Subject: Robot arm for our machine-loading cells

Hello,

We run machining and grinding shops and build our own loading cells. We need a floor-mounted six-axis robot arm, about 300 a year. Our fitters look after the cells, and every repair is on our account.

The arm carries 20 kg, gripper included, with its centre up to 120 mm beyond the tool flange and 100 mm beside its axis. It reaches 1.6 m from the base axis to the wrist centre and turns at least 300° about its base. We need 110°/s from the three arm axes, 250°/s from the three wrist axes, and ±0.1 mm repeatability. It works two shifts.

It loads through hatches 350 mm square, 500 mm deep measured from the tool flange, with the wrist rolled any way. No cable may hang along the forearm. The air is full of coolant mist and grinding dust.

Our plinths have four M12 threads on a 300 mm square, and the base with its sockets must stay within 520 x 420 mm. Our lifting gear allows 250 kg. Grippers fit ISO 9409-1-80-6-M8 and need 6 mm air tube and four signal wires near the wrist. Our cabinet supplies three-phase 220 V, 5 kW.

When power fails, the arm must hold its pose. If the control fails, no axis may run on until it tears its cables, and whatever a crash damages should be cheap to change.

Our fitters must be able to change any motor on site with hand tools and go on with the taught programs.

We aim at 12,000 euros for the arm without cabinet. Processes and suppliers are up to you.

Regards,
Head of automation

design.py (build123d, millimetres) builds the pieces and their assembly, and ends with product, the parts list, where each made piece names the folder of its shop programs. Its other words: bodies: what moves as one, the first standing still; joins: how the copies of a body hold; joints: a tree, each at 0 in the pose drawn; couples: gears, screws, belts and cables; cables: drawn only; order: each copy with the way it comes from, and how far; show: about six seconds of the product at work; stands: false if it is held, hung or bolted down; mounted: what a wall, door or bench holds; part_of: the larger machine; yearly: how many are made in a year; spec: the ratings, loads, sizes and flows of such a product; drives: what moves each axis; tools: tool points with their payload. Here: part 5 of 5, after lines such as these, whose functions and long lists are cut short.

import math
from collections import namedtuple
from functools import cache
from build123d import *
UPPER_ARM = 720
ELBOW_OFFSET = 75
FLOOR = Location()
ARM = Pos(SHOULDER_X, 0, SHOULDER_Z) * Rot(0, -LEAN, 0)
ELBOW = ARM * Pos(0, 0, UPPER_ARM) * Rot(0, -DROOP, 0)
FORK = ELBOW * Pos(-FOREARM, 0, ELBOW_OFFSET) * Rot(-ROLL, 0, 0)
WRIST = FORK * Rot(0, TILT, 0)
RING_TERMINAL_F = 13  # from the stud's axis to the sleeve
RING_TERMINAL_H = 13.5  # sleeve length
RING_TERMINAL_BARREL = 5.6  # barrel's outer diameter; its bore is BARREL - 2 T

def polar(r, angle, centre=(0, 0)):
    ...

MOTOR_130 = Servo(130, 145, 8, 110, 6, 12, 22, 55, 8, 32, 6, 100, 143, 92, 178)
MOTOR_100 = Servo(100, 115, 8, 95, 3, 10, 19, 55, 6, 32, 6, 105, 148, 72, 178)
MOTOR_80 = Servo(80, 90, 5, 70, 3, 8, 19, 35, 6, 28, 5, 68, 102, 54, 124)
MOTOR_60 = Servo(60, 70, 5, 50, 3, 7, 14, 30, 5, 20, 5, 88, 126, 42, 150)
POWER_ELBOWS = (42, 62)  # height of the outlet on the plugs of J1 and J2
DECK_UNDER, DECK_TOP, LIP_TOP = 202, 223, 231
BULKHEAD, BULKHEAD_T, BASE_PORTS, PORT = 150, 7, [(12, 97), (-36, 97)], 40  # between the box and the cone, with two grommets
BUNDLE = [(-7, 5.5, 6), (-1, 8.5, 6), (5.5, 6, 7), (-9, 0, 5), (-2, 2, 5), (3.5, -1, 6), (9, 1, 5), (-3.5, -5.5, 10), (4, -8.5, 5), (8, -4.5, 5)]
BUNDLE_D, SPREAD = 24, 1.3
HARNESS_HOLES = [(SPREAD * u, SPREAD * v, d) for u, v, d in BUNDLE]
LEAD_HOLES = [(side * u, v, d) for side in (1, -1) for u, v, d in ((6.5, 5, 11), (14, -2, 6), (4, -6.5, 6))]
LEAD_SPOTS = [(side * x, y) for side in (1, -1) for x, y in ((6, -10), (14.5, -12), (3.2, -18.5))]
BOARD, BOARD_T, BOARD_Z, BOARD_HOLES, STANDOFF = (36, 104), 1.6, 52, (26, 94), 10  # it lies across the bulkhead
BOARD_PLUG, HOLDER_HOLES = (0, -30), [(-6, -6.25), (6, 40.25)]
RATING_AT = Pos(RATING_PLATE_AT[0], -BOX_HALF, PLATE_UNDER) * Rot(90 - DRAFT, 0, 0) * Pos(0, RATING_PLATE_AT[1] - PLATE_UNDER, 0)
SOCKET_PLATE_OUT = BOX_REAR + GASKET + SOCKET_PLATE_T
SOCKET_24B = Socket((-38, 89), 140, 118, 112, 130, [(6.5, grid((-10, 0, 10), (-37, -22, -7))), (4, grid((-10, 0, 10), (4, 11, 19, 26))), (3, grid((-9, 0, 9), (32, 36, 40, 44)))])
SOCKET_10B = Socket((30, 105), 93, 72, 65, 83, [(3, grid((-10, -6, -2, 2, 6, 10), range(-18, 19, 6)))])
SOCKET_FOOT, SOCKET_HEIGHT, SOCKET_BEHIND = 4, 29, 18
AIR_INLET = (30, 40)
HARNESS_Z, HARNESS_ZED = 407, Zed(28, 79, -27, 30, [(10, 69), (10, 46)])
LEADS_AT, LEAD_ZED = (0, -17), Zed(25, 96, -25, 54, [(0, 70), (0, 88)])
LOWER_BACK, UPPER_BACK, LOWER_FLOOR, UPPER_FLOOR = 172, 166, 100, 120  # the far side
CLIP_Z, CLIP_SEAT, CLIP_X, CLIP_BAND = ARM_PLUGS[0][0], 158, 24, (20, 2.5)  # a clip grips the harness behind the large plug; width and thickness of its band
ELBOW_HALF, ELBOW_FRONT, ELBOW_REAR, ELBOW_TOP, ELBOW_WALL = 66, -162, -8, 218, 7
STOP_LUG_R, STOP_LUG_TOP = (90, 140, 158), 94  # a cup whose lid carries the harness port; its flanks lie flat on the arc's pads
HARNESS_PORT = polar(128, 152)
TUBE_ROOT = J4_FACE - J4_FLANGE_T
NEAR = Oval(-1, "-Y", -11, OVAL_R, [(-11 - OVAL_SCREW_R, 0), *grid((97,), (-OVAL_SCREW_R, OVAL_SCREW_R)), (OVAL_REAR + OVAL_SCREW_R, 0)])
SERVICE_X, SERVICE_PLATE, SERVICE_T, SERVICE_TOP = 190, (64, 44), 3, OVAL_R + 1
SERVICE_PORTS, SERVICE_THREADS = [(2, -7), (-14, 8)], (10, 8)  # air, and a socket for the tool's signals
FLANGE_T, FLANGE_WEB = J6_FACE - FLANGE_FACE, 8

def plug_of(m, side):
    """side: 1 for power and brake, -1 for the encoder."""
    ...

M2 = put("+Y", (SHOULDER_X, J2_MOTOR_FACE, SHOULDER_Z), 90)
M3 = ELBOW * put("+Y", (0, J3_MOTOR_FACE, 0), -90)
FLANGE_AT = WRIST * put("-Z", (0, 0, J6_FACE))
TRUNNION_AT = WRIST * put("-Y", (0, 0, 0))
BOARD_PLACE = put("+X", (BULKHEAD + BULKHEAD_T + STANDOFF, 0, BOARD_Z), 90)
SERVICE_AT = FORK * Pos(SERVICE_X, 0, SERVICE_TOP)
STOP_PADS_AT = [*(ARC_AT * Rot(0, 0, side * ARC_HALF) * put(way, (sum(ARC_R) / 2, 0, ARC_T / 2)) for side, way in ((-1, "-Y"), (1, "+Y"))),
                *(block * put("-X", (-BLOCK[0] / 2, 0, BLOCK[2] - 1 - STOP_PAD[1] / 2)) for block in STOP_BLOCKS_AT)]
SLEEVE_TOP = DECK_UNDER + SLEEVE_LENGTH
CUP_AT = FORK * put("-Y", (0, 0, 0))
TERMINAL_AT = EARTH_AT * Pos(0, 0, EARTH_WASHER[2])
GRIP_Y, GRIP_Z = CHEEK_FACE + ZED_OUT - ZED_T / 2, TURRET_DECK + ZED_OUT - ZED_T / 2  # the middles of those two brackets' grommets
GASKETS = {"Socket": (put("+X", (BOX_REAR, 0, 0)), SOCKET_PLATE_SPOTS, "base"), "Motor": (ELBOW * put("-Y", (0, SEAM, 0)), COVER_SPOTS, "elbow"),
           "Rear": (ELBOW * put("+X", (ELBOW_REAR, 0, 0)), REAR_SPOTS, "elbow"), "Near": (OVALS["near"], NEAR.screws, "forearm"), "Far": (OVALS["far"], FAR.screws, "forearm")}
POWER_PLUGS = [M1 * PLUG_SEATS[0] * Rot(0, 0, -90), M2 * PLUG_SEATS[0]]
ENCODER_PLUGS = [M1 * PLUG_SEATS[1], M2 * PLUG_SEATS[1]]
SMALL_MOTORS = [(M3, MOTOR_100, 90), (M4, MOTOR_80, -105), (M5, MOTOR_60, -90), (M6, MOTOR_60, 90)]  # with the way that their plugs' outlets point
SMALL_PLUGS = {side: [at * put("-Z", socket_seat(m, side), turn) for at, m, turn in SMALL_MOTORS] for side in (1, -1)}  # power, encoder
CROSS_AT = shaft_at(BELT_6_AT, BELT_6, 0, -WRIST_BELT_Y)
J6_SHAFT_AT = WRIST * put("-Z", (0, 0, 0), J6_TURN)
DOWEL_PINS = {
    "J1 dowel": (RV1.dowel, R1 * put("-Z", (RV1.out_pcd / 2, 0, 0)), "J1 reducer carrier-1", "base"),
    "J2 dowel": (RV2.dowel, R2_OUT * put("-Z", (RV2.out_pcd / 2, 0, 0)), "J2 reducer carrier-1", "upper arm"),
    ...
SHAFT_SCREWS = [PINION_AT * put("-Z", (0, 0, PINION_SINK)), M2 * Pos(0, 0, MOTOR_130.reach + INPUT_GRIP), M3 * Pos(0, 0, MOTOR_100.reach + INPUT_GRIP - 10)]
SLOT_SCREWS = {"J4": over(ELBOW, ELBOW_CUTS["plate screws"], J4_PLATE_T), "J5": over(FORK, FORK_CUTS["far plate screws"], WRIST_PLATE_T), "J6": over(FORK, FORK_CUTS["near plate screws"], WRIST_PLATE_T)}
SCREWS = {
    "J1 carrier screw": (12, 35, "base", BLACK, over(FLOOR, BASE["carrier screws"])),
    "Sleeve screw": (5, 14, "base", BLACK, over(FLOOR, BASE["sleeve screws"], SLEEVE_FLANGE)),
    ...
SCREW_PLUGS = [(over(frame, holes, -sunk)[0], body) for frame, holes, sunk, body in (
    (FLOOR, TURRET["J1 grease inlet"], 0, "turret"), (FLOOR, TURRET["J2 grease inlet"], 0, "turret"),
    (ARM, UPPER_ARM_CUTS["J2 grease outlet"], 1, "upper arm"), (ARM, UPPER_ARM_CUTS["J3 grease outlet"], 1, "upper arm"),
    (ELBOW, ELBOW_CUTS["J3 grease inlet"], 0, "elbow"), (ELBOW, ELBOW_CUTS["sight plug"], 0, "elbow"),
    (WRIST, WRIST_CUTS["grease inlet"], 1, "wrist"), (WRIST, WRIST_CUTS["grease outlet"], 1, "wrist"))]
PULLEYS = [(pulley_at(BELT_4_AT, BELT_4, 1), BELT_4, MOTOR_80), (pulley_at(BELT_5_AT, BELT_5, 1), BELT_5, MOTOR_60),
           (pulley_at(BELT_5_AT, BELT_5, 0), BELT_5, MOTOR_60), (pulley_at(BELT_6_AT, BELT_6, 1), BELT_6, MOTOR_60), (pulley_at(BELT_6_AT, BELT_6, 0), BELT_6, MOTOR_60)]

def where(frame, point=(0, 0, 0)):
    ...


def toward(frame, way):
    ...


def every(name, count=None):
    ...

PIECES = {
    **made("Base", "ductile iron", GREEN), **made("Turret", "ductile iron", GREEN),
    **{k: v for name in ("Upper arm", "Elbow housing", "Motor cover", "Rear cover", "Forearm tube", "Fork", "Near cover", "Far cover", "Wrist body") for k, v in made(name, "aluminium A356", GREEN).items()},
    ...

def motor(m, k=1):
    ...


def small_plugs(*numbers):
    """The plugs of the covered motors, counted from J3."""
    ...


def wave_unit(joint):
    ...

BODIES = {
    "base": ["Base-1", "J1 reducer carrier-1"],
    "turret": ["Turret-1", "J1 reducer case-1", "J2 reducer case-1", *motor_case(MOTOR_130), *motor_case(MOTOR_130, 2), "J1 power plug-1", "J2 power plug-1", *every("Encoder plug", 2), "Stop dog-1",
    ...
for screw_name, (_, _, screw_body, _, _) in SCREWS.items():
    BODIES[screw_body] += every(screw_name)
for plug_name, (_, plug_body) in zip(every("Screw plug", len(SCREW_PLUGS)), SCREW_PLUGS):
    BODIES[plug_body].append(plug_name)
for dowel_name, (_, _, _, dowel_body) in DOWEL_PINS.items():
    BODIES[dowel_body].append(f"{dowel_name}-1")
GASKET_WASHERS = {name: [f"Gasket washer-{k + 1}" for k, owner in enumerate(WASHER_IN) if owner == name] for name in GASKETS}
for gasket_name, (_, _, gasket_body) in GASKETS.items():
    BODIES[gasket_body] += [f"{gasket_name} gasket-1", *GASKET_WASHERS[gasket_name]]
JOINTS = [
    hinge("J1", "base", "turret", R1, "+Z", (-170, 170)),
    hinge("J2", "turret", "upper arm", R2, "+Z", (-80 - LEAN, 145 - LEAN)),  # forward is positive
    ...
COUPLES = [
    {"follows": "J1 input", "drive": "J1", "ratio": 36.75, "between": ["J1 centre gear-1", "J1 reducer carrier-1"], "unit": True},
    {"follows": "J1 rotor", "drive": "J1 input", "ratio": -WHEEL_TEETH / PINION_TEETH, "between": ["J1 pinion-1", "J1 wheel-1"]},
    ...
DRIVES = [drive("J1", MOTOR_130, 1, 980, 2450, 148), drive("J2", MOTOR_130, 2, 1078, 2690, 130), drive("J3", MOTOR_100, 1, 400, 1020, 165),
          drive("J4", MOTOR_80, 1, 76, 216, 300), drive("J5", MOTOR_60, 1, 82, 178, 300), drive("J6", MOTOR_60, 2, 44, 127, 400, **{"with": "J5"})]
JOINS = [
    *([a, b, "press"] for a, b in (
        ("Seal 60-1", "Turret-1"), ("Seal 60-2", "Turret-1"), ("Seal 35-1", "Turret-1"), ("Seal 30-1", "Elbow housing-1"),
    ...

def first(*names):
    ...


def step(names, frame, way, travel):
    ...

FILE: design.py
def fasten(name, some=slice(None)):
    _, length, _, _, places = SCREWS[name]
    return step(every(name)[some], places[some][0], "+Z", length + 15)


def fasten_between(name, frame):
    """Screws between the tube's two flanges come in from the side, then along their axis."""
    _, length, _, _, places = SCREWS[name]
    steps = []
    for copy, place in zip(every(name), places):
        _, y, z = (frame.inverse() * place).position
        steps.append({"put": [copy], "path": [toward(place, (0, 0, length + 3)), toward(frame, (0, y, z))]})
    return steps


def plug_in(k):
    return step(small_plugs(k), SMALL_PLUGS[1][k - 1], "+Z", 80 if k != 2 else 25)


def group(name, *steps):
    return {"group": name, "steps": list(steps)}


def rings(number, k=1):
    return [f"Bearing {number} inner-{k}", f"Bearing {number} outer-{k}"]


def plug(k):
    return step(f"Screw plug-{k}", SCREW_PLUGS[k - 1][0], "+Z", 20)


def pin(name):
    return step(f"{name} dowel-1", DOWEL_PINS[f"{name} dowel"][1], "+Z", 20)


def pad(k):
    return step(f"Stop pad-{k}", STOP_PADS_AT[k - 1], "+Z", 15)


def keyed_pulley(name, k):
    place, belt, m = PULLEYS[k - 1]
    return [step(name, place, "-Z" if k == 1 else "+Z", 40), step(f"Pulley set screw-{k}", place, "+X", 20)]


def belt_drive(joint, way, *pulleys):
    """Both pulleys are flanged: they go on their shafts with the belt already round them. Then the motor is drawn back and its plate made fast."""
    return [group(f"{joint} belt", first(*(name for name, _ in pulleys)), lay_belt(joint)), step(f"@{joint} belt", FORK, way, 40),
            *(keyed_pulley(name, k)[1] for name, k in pulleys), *tension(joint)]


def lay_belt(joint):
    return {"put": [f"{joint} belt-1"], "in_place": "wound"}  # the belt is endless and is looped over its pulleys by hand


def tension(joint):
    k = 4 * list(SLOT_SCREWS).index(joint)
    return [step(every("Plate washer", k + 4)[k:], SLOT_SCREWS[joint][0], "+Z", 25), fasten(f"{joint} plate screw")]


def gasket(name, travel):
    face = GASKETS[name][0]
    return [group(f"{name} gasket", first(f"{name} gasket-1"), step(GASKET_WASHERS[name], face, "+Z", 10)), step(f"@{name} gasket", face, "+Z", travel)]


def sealed(name, k):
    return [step(f"Sealing ring-{k}", SHAFT_SCREWS[k - 1], "+Z", 25), fasten(name)]


def mitre(k, place):
    return [step(f"Mitre shim-{k}", place, "-Z", 25), step(f"Mitre key-{k}", place, "+X", 10), step(f"Mitre gear-{k}", place, "-Z", 25), step(f"Mitre set screw-{k}", place, "+X", 15)]


ORDER = [
    group("J1 reducer", first("J1 reducer case-1", "J1 reducer carrier-1", "J1 centre gear-1"), step("J1 wheel-1", FLOOR, "+Z", 50), fasten("Wheel screw"), step(rings(6816), FLOOR, "+Z", 20),
          step("Large case O-ring-1", FLOOR, "+Z", 90), step("J1 face O-ring-1", FLOOR, "-Z", 15), pin("J1")),
    group("turret", first("Turret-1"), step("Seal 60-1", FLOOR, "-Z", 100), step("Seal 60-2", FLOOR, "+Z", 50), step("Seal 35-1", FLOOR, "-Y", 50),
          step("@J1 reducer", FLOOR, "-Z", 90), fasten("J1 case screw"), step("Stop dog-1", FLOOR, "-Z", 30), fasten("Dog screw")),
    group("socket plate", first("Socket plate-1"), step(["Power socket-1", "Signal socket-1"], FLOOR, "+X", 40), fasten("Socket screw"), step("Air inlet-1", FLOOR, "+X", 30),
          step("Lock nut M12-1", FLOOR, "-X", 20)),
    group("J1 motor", first(*motor(MOTOR_130)), step("J1 pinion-1", FLOOR, "-Z", 60), *sealed("Pinion screw", 1)),
    group("J2 motor", first(*motor(MOTOR_130, 2)), step("J2 input gear-1", M2, "+Z", 60), *sealed("J2 input screw", 2)),
    group("J3 motor", first(*motor(MOTOR_100)), step("J3 input gear-1", M3, "+Z", 60), *sealed("J3 input screw", 3)),
    group("J2 reducer", first("J2 reducer case-1", "J2 reducer carrier-1"), step("Large case O-ring-2", FLOOR, "-Y", 70), step("J2 face O-ring-1", FLOOR, "+Y", 15), pin("J2")),
    group("J3 reducer", first("J3 reducer case-1", "J3 reducer carrier-1"), step("J3 case O-ring-1", FLOOR, "-Y", 70), step("J3 face O-ring-1", FLOOR, "+Y", 15), pin("J3")),
    group("J4 reducer", first(*wave_unit("J4")), step("J4 pulley-1", ELBOW, "+X", 20), fasten("J4 pulley screw"), pin("J4")),
    group("J5 reducer", first(*wave_unit("J5")), pin("J5")),
    group("bearing cup", first("Bearing cup-1"), step(rings(16010), CUP_AT, "+Z", 25)),
    group("J4 motor", first(*motor(MOTOR_80)), *keyed_pulley("Pulley 40-1", 1), step("J4 motor plate-1", ELBOW, "-X", 50), fasten("J4 motor screw")),
    group("elbow", first("Elbow housing-1"), step("Seal 30-1", ELBOW, "-Y", 130), step("@J3 reducer", ELBOW, "+Y", 110), fasten("J3 case screw"),
          step("@J3 motor", ELBOW, "-Y", 200), fasten("J3 motor screw"), step("@J4 reducer", ELBOW, "-X", 90), fasten("J4 reducer screw"),
          # The belt goes in by the empty rear window; a hook through the gauge port holds its loop open while the motor's pulley, which has no front flange, slides into it
          lay_belt("J4"), step("@J4 motor", ELBOW, "+X", 170), fasten("Jack screw"), *tension("J4"), step("Gauge port plug-1", ELBOW, "+Y", 25),
          step("Elbow grommet-1", ELBOW, "+Y", 40), step("Blanking screw-1", ELBOW, "-X", 20), plug(5), plug(6), plug_in(1), plug_in(2)),
    group("J6 shaft", first("J6 shaft-1"), step(rings(6004), WRIST, "+Z", 60), step("Circlip 20-1", WRIST, "+Z", 50), *mitre(2, J6_SHAFT_AT)),
    group("trunnion", first("Trunnion-1"), step(rings(6002), TRUNNION_AT, "-Z", 20), step(rings(6002, 2), TRUNNION_AT, "+Z", 20), step("Cross shaft-1", TRUNNION_AT, "-Z", 110),
          step("Circlip 15-1", TRUNNION_AT, "+Z", 35), *mitre(1, CROSS_AT)),
    group("J5 motor", first(*motor(MOTOR_60)), step("Wrist motor plate-1", FORK, "+Y", 40), fasten("J5 motor screw")),
    group("J6 motor", first(*motor(MOTOR_60, 2)), step("Wrist motor plate-2", FORK, "-Y", 40), fasten("J6 motor screw")),
    group("service plate", first("Service plate-1"), step("Tool socket-1", FORK, "+Z", 20), step("Air outlet-1", FORK, "+Z", 25), step(["Lock nut M10-1", "Lock nut M8-1"], FORK, "-Z", 15)),
    group("wrist body", first("Wrist body-1"), plug(7), plug(8)),
    group("wrist", first("Fork-1"), pin("Neck"), step("@wrist body", WRIST, "-Z", 170), step("@J5 reducer", FORK, "+Y", 70), fasten("J5 reducer screw"), fasten("J5 output screw"),
          step("@J6 shaft", WRIST, "-Z", 120), step("Bearing retainer-1", WRIST, "-Z", 60), fasten("Retainer screw"), step("Seat ring-1", WRIST, "-Z", 20),
          step(wave_unit("J6"), WRIST, "-Z", 50), fasten("J6 reducer screw"), pin("J6"), step("Tool flange-1", WRIST, "-Z", 20), fasten("Flange screw"),
          step("@trunnion", FORK, "-Y", 100), fasten("Trunnion screw"), step("@bearing cup", FORK, "-Y", 70), fasten("Cup screw"), step("Circlip 50-1", FORK, "-Y", 60),
          step("Pulley key-1", CROSS_AT, "+X", 10), step("@J5 motor", FORK, "+Y", 180), plug_in(3), step("@J6 motor", FORK, "-Y", 180), plug_in(4),
          *belt_drive("J5", "+Y", ("Pulley 25-1", 2), ("Pulley 30-1", 3)), *belt_drive("J6", "-Y", ("Pulley 30-2", 4), ("Pulley 30-3", 5)),
          step("Forearm tube-1", FORK, "+X", 20), *fasten_between("Neck screw", FORK), step("@service plate", FORK, "+Z", 25), fasten("Service screw")),
    group("stop arc", first("Stop arc-1"), pad(1), pad(2)),
    group("front stop", first("Stop block-1"), pad(3)), group("rear stop", first("Stop block-2"), pad(4)),
    group("stop post", first("Stop post-1"), step("Post buffer-1", FLOOR, "+Z", 30)),
    group("J1 sleeve", first("J1 sleeve-1"), step("Sleeve bush-1", FLOOR, "+Z", 20), step("Sleeve bush-2", FLOOR, "-Z", 20), step("Sleeve O-ring-1", FLOOR, "+Z", 190)),
    group("base", first("Base-1"), step("Rating plate-1", RATING_AT, "+Z", 15), step(every("Plate rivet", 4), FLOOR, "-Y", 15), step("Drain plug-1", FLOOR, "+Y", 20),
          step("@stop post", FLOOR, "+Z", 90), step("Post screw-1", FLOOR, "+X", 45), step("@turret", FLOOR, "+Z", 100), fasten("J1 carrier screw"),
          step("@J1 sleeve", FLOOR, "-Z", 390), fasten("Sleeve screw")),
    first("@base"), step(every("Anchor washer", 4), FLOOR, "+Z", 10), step(every("Anchor screw", 4), FLOOR, "+Z", 45),
    step("Earth washer-1", FLOOR, "+X", 90), step(["Earth terminal-1", "Earth terminal sleeve-1"], FLOOR, "+X", 90), fasten("Earth screw"),
    step(["Harness membrane-1", "Lead membrane-1"], FLOOR, "+X", 110), step(every("Standoff", 4), FLOOR, "+X", 90), step("Battery board-1", FLOOR, "+X", 90), fasten("Board screw"),
    *gasket("Socket", 15), step("@socket plate", FLOOR, "+X", 40), fasten("Socket plate screw"),
    step("Lead bracket-1", FLOOR, "+Z", 30), fasten("Lead bracket screw"), step("Lead grommet-1", FLOOR, "+Z", 20), step("@J1 motor", FLOOR, "+Z", 110), fasten("J1 motor screw"),
    step("@J2 reducer", FLOOR, "+Y", 100), fasten("J2 case screw"), plug(1), plug(2), step("@J2 motor", FLOOR, "-Y", 140), fasten("J2 motor screw"),
    step("@front stop", FLOOR, "+Y", 50), step("@rear stop", FLOOR, "+Y", 50), fasten("Block screw"),
    step("Harness bracket-1", FLOOR, "+Y", 70), fasten("Bracket screw"), step("Plate grommet-1", FLOOR, "+Y", 20),
    *(step(name, place, "+Z", 25) for name, place in zip(["J1 power plug-1", "J2 power plug-1", *every("Encoder plug", 2)], POWER_PLUGS + ENCODER_PLUGS)),
    group("upper arm", first("Upper arm-1"), plug(3), plug(4), step("Accessory screw-1", ARM, "+Y", 20), step("Stop horn-1", ARM, "-Y", 20), fasten("Horn screw")),
    step("@upper arm", FLOOR, "+Y", 60), step("J2 clamp ring-1", FLOOR, "+Y", 80), fasten("J2 carrier screw"),
    {"put": ["Harness clip-1"], "path": [toward(ARM, move) for move in ((0, -8, 0), (0, 0, -CLIP_Z), (0, 80, 0))]}, fasten("Clip screw"),
    step(["Large hole plug-1", "Small hole plug-1"], FLOOR, "-Y", 25), step("@stop arc", FLOOR, "-Y", 20), fasten("Arc screw"),
    step("@elbow", FLOOR, "-Y", 50), step("J3 clamp ring-1", FLOOR, "+Y", 60), fasten("J3 carrier screw"),
    step("J4 flange-1", FORK, "-X", 20), fasten("J4 output screw"), pin("Tube"), step("J4 sleeve-1", FORK, "-X", 140), step("@wrist", FORK, "-X", 30), *fasten_between("Tube screw", FORK),
    step(["Lower hub cover-1", "Upper hub cover-1"], FLOOR, "+Y", 20), fasten("Hub cover screw"), step(every("Hub grommet", 2), FLOOR, "+Y", 20),
    *gasket("Motor", 110), step("Motor cover-1", FLOOR, "-Y", 100), fasten("Motor cover screw"), *gasket("Rear", 25), step("Rear cover-1", ELBOW, "+X", 25), fasten("Rear cover screw"),
    *gasket("Near", 35), step("Near cover-1", FORK, "-Y", 35), fasten("Oval cover screw", slice(len(NEAR.screws))),
    *gasket("Far", 35), step("Far cover-1", FORK, "+Y", 35), fasten("Oval cover screw", slice(len(NEAR.screws), None)),
]


def way(body, frame, *stations):
    """Stations of a cable: (x, y, z), and the way that it runs there where that matters."""
    return [(body, Vector(where(frame, s[:3])), Vector(toward(frame, s[3])).normalized() if len(s) > 3 else None) for s in stations]


def strand(body, frame, wide, spot, *stations):
    """One cable of a bundle, at its spot beside the bundle's middle."""
    moved = []
    for _, point, heading in way(body, frame, *stations):
        u = Vector(toward(frame, wide))
        u = (u - heading * u.dot(heading)).normalized()
        moved.append((body, point + u * spot[0] + heading.cross(u) * spot[1], heading))
    return moved


def into(body, frame, point, outward):
    return [(body, Vector(where(frame, point)), -Vector(toward(frame, outward)))]


def cable(d, finish, *ways):
    stations = [s for part in ways for s in part]
    through = []
    for k, (body, point, heading) in enumerate(stations):
        heading = heading or ((stations[k + 1][1] - point).normalized() + (point - stations[k - 1][1]).normalized()).normalized()
        through.append([body, [round(v, 1) for v in point], [round(v, 3) for v in heading]])
    return {"d": d, "finish": finish, "through": through}


SOCKET_BACK = SOCKET_PLATE_OUT - SOCKET_BEHIND
# Harness and leads each make one slack turn round the cone, one above the other: it takes up J1, and lets the socket plate draw out for a change of cell
CONE_LOOP_R, CONE_LOOP_END, HARNESS_LOOP_Z, LEAD_LOOP_Z, RISER_R = 110, 60, 110, 62, 50
# The six lines to the fork lie in a greased coil in the forearm tube, in two layers of three, which J4 winds and unwinds
COIL_R, COIL_TURNS, COIL_PITCH, COIL_FROM, COIL_END = (24, 31), 5, 22, 410, 285
HARNESS_Y, WRAP_D = 8.5, BUNDLE_D + 3  # the harness's place in the J1 sleeve, and the braided wrap over its two outer loops
GREY, HOSE = "#9a9fb0 plastic", "blue plastic"
J2_LOOP = [(0, 100, HARNESS_Z, "+Y"), (0, 165, HARNESS_Z, "+Y"), (-28, 232, 431, (-0.53, 0.7, 0.46)), (-86, 262, 481, (-0.76, 0, 0.65)), (-148, 240, 534, (-0.53, -0.7, 0.46))]
J3_LOOP = [(HARNESS_PORT[0] / 2, 240, HARNESS_PORT[1] / 2, (HARNESS_PORT[0], 0, HARNESS_PORT[1])), *((HARNESS_PORT[0], y, HARNESS_PORT[1], "-Y") for y in (176, STOP_LUG_TOP + 30))]


def from_socket(socket, y, z):
    return way("base", FLOOR, (SOCKET_BACK, socket.at[0] + y, socket.at[1] + z, "-X"))


def round_the_cone(spot, port, z):
    """Through a port of the bulkhead, and once round the cone at that height, until it heads for the J1 axis."""
    ring = [(*polar(CONE_LOOP_R, a), z, (*polar(1, a - 90), 0)) for a in (270, 180, 90, CONE_LOOP_END)]
    return strand("base", FLOOR, "+Z", spot, (BULKHEAD + 12, *port, "-X"), (BULKHEAD - 8, *port, "-X"), *ring, (RISER_R, port[0], z, "-X"))


def up_the_sleeve(k):
    """A lead of J1 or J2: through the bulkhead, in a slack turn round the cone, up the J1 sleeve and through the grommet that grips it on the turret."""
    (u, v, _), (x, y) = LEAD_HOLES[k], LEAD_SPOTS[k]
    return [*round_the_cone((v, u), BASE_PORTS[1], LEAD_LOOP_Z), *way("base", FLOOR, (x, (y + BASE_PORTS[1][0] + u) / 2, LEAD_LOOP_Z + RISER_R, "+Z"), (x, y, DECK_UNDER - 15, "+Z")),
            *way("turret", FLOOR, (x, y, SLEEVE_TOP - 2, "+Z"), *((LEADS_AT[0] + u, LEADS_AT[1] + v, GRIP_Z + dz, "+Z") for dz in (-5, 5)))]


def outer_loops(spot):
    """From the turret's bracket round into the J2 hub, and from the J3 hub round to the elbow's port."""
    return ([*strand("turret", FLOOR, "+X", spot, *J2_LOOP), *strand("upper arm", ARM, "+X", spot, (0, LOWER_BACK + 8, 0, "-Y"))],
            [*strand("upper arm", ARM, "+X", spot, (0, UPPER_BACK + 8, UPPER_ARM, "+Y")), *strand("elbow", ELBOW, "+X", spot, *J3_LOOP)])


def to_the_elbow(k):
    """Up the J1 sleeve, into the J2 hub, up the arm and out of the J3 hub. It is gripped at the turret's bracket, the arm's clip and the elbow's port, and slides in both hubs."""
    spot, gripped, (x, z) = BUNDLE[k][:2], HARNESS_HOLES[k][:2], HARNESS_PORT
    over_j2, over_j3 = outer_loops(spot)
    clip_y = CLIP_SEAT - CLIP_BAND[1] - BUNDLE_D / 2 - 0.5
    return [*round_the_cone(gripped, BASE_PORTS[0], HARNESS_LOOP_Z),
            *strand("base", FLOOR, "+X", spot, (0, HARNESS_Y, HARNESS_LOOP_Z + RISER_R, "+Z"), (0, HARNESS_Y, DECK_UNDER - 15, "+Z")),
            *strand("turret", FLOOR, "+X", spot, (0, HARNESS_Y, SLEEVE_TOP - 6, "+Z")),
            *strand("turret", FLOOR, "+X", gripped, (0, 42, HARNESS_Z, "+Y"), (0, GRIP_Y + 5, HARNESS_Z, "+Y")), *over_j2,
            *strand("upper arm", ARM, "+X", spot, (0, 138, 42, "+Z"), *((CLIP_X, clip_y, CLIP_Z + dz, "+Z") for dz in (-15, 15)), (0, 138, 480, "+Z"), (0, 141, UPPER_ARM - 33, "+Z")), *over_j3,
            *strand("elbow", ELBOW, "+X", gripped, (x, STOP_LUG_TOP + 4, z, "-Y"), (x, STOP_LUG_TOP - ELBOW_WALL - 3, z, "-Y"))]


def to_the_fork(k, angle):
    """On through the J4 sleeve, and in a coil through the forearm tube; neighbours in the sleeve take different layers."""
    (y, z), r = polar(7, angle), COIL_R[angle // 60 % 2]
    wound = range(235, 360 * COIL_TURNS, 100)
    coil = [(COIL_FROM - COIL_PITCH * (a - wound[0]) / 360, *polar(r, angle + a), (-COIL_PITCH, *polar(2 * math.pi * r, angle + a + 90))) for a in wound]
    lead_in = [(TUBE_ROOT + 30, y, z, "-X"), (TUBE_ROOT - 13, *polar(15, angle + 125), (-1, *polar(1.6, angle + 175)))]
    return [*to_the_elbow(k), *way("elbow", ELBOW, (y - 100, y + 28, ELBOW_OFFSET + z - 2, "-Y"), (-128, y, ELBOW_OFFSET + z, "-X")),
            *way("forearm", FORK, *lead_in, *coil, (COIL_END, *polar(r, angle), "-X"))]


def into_small(body, side, k):
    p = plug_of(SMALL_MOTORS[k][1], side)
    return into(body, SMALL_PLUGS[side][k], (p.reach, 0, p.height), "+X")


def into_power(k, beside):
    """Power and brake lead lie side by side in the clamp of a 130 motor's plug."""
    return into("turret", POWER_PLUGS[k], (50, 0, POWER_ELBOWS[k] + beside), "+X")


def conduit(spot):
    return strand("turret", FLOOR, "+X", spot, (-9, -19, 436, (-0.15, -0.25, 1)), (-22, -46, 480, (-0.3, -0.7, 0.65)), (-34, -98, 494, (-0.1, -1, -0.15)), (-42, -144, 447, (-0.2, -0.3, -1)))


# The drives, the 24 V supply and the stop circuit stand in the cabinet; its two cables end at the base's sockets.
# Rails: 3 x 220 V from six servo drives (peak 36 A for J1 and J2, 24 A for J3, 12 A for J4, 8 A for J5 and J6) and 24 V 4 A for the brakes, at the power socket;
#   5 V 0.6 A for the encoders and 24 V 2 A for the tool, at the signal socket; 3.6 V 0.3 mA from the battery board, which keeps the encoders' counts.
# J1 to J3 have the power socket's 40 A contacts, J4 to J6 its 16 A ones, the brakes its 10 A ones. The motors' plugs bear 40 A (J1, J2), 30 A (J3) and 12 A.
# Motor cores: 4 x 2.5 mm2 for J1 and J2, 4 x 1.5 for J3, 4 x 0.75 for J4, 4 x 0.5 for J5 and J6, each with earth to its motor's frame; the base has an earth screw of its own.
# The cabinet's breaker and each drive's current limit protect the motor cables; the cell has a fuse and a diode on its board. The covered motors lose their heat through their flanges.
# The brakes of J1 and J2 have a lead each, the others a pair in their motor's cable, all from their drive's brake output; each encoder has one cable to that drive, with two cores for the battery.
# The cables bear 180 degrees of twist a metre. Laid untwisted at mid-range, they take J1 and J4 over 1 m or more each, J2 over 0.66 m (170 a metre) and J3 over 0.83 m (160 a metre).
# The stop buttons on cabinet and pendant open two contactors in the drives' supply and cut the 24 V, so that all six brakes close.
CABLES = [
    cable(11, GREY, from_socket(SOCKET_24B, 8, -8), up_the_sleeve(0), way("turret", FLOOR, (48, -4, 462), (140, 4, 476), (184, -16, 480)), into_power(0, 3)),  # J1 power
    cable(6, GREY, from_socket(SOCKET_10B, -10, -20), up_the_sleeve(1), way("turret", FLOOR, (45, -24, 448), (125, -30, 468), (158, -70, 522), (169, -102, 560)),
          into("turret", ENCODER_PLUGS[0], (0, 0, 46), "+Z")),  # J1 encoder
    cable(6, GREY, from_socket(SOCKET_24B, 9, 24), up_the_sleeve(2), way("turret", FLOOR, (42, -14, 455), (138, -5, 470), (177, -22, 478)), into_power(0, -5.5)),  # J1 brake
    cable(11, GREY, from_socket(SOCKET_24B, -6, -8), up_the_sleeve(3), conduit((2, 3.5)), way("turret", FLOOR, (-70, -172, 404), (-135, -204, 390)), into_power(1, 3)),  # J2 power
    cable(6, "#c4c4bc plastic", from_socket(SOCKET_10B, -10, -12), up_the_sleeve(4), conduit((-6, -1.5)), way("turret", FLOOR, (-68, -170, 415), (-118, -206, 402), (-162, -214, 418)),
          into("turret", ENCODER_PLUGS[1], (0, 0, 46), "+Z")),  # J2 encoder
    cable(6, GREY, from_socket(SOCKET_24B, -9, 24), up_the_sleeve(5), conduit((1.5, -6)), way("turret", FLOOR, (-66, -162, 410), (-130, -196, 399)), into_power(1, -5.5)),  # J2 brake
    cable(22, "black rubber", conduit((0, 0))),  # the conduit round those three
    cable(10, "black rubber", from_socket(SOCKET_24B, 9, 4), to_the_elbow(7), way("elbow", ELBOW, (-94, -20, 54, "-Y"), (-80, -150, 52, "-Y")), into_small("elbow", 1, 0)),  # J3 power
    cable(5, "black rubber", from_socket(SOCKET_10B, -10, -4), to_the_elbow(9), way("elbow", ELBOW, (-86, -20, 44, "-Y"), (-72, -135, 36), (-56, -176, 6), (-45, -181, -26)), into_small("elbow", -1, 0)),  # J3 encoder
    cable(7, "black rubber", from_socket(SOCKET_24B, 10, 14), to_the_elbow(2), way("elbow", ELBOW, (-96, 48, 79), (-74, -20, 112), (-26, -34, 130, (1, 0.3, 0.1)), (1.5, 7, 127, "+Y")), into_small("elbow", 1, 1)),  # J4 power
    cable(5, "black rubber", from_socket(SOCKET_10B, 0, 0), to_the_elbow(6), way("elbow", ELBOW, (-78, 10, 90), (-50, -40, 110), (-12, -45, 126, (1, 0, 0.3))), into_small("elbow", -1, 1)),  # J4 encoder
    cable(6, "black rubber", from_socket(SOCKET_24B, 0, 4), to_the_fork(0, 150), way("forearm", FORK, (264, -37, 20.5, (-0.15, -1, 0.5))), into_small("forearm", 1, 2)),  # J5 power
    cable(5, "black rubber", from_socket(SOCKET_10B, 0, -20), to_the_fork(3, 210), way("forearm", FORK, (264, -40, -22, (-0.4, -1, -0.5))), into_small("forearm", -1, 2)),  # J5 encoder
    cable(6, "black rubber", from_socket(SOCKET_24B, 0, 14), to_the_fork(5, 30), way("forearm", FORK, (244, 33, 35), (208, 48, 38)), into_small("forearm", 1, 3)),  # J6 power
    cable(5, "black rubber", from_socket(SOCKET_10B, 0, -10), to_the_fork(8, 330), way("forearm", FORK, (244, 33, -35), (208, 48, -38)), into_small("forearm", -1, 3)),  # J6 encoder
    cable(5, "black rubber", from_socket(SOCKET_10B, 10, -10), to_the_fork(4, 270), way("forearm", FORK, (261, 2, 2, "+Z"), (238, 10, 42, "-X"), (198, 9, 48)),
          into("forearm", SERVICE_AT, (*SERVICE_PORTS[1], SERVICE_T - 9), "-Z")),  # tool signals
    cable(6, HOSE, way("base", FLOOR, (SOCKET_PLATE_OUT - 14, *AIR_INLET, "-X"), (203, 38, 66, (-0.3, 0, 1))), to_the_fork(1, 90), way("forearm", FORK, (254, -4, 38), (212, -7, 41)),
          into("forearm", SERVICE_AT, (*SERVICE_PORTS[0], SERVICE_T - 12), "-Z")),  # air
    *(cable(WRAP_D, "black rubber", loop) for loop in outer_loops((0, 0))),  # the two wraps
    cable(5, "red plastic", way("base", BOARD_PLACE, (*BOARD_PLUG, BOARD_T + 7, "+Z")), into("base", FLOOR, (SOCKET_BACK, SOCKET_10B.at[0] + 10, SOCKET_10B.at[1] - 24), "-X")),  # battery
    cable(4, "#b5c400 plastic", from_socket(SOCKET_24B, -8, -46), way("base", FLOOR, (204, -40, 34), (200, -10, 28), (206, 8, 46), (212, -12, 78)),
          into("base", TERMINAL_AT, (RING_TERMINAL_F + RING_TERMINAL_H, 0, RING_TERMINAL_BARREL / 2), "+X")),  # earth, with slack
]
product = {
    "name": "Six-axis industrial robot arm, 20 kg, 1.6 m to the wrist centre",
    "yearly": 300,
    "pieces": PIECES,
    "bodies": BODIES,
    "joins": JOINS,
    "joints": JOINTS,
    "couples": COUPLES,
    "drives": DRIVES,
    "tools": [{"on": "Tool flange-1", "at": where(FLANGE_AT, (0, 0, FLANGE_T)), "payload_kg": 20}],
    "cables": CABLES,
    "order": ORDER,
    "show": [{"move": {"J1": -50, "J2": 40, "J3": -22, "J5": -18}, "seconds": 1.2},
             {"move": {"J2": -10, "J3": -30, "J5": 40, "J6": 160}, "seconds": 1.1},
             {"move": {"J1": 125, "J4": 90, "J5": 0, "J6": -160}, "seconds": 1.6},
             {"move": {"J2": 35, "J3": -20, "J4": 0, "J5": -15}, "seconds": 1.1},
             {"move": {"J1": 0, "J2": 0, "J3": 0, "J5": 0, "J6": 0}, "seconds": 1.4}],
    "stands": False,
    "mounted": ["Base-1"],
    "part_of": "robot cell",
    "spec": {"grams": 220000, "volts": 220, "watts": 5000, "mates": [["Tool flange-1", "PCD 80"], ["Base-1", "holes 300"]]},
}
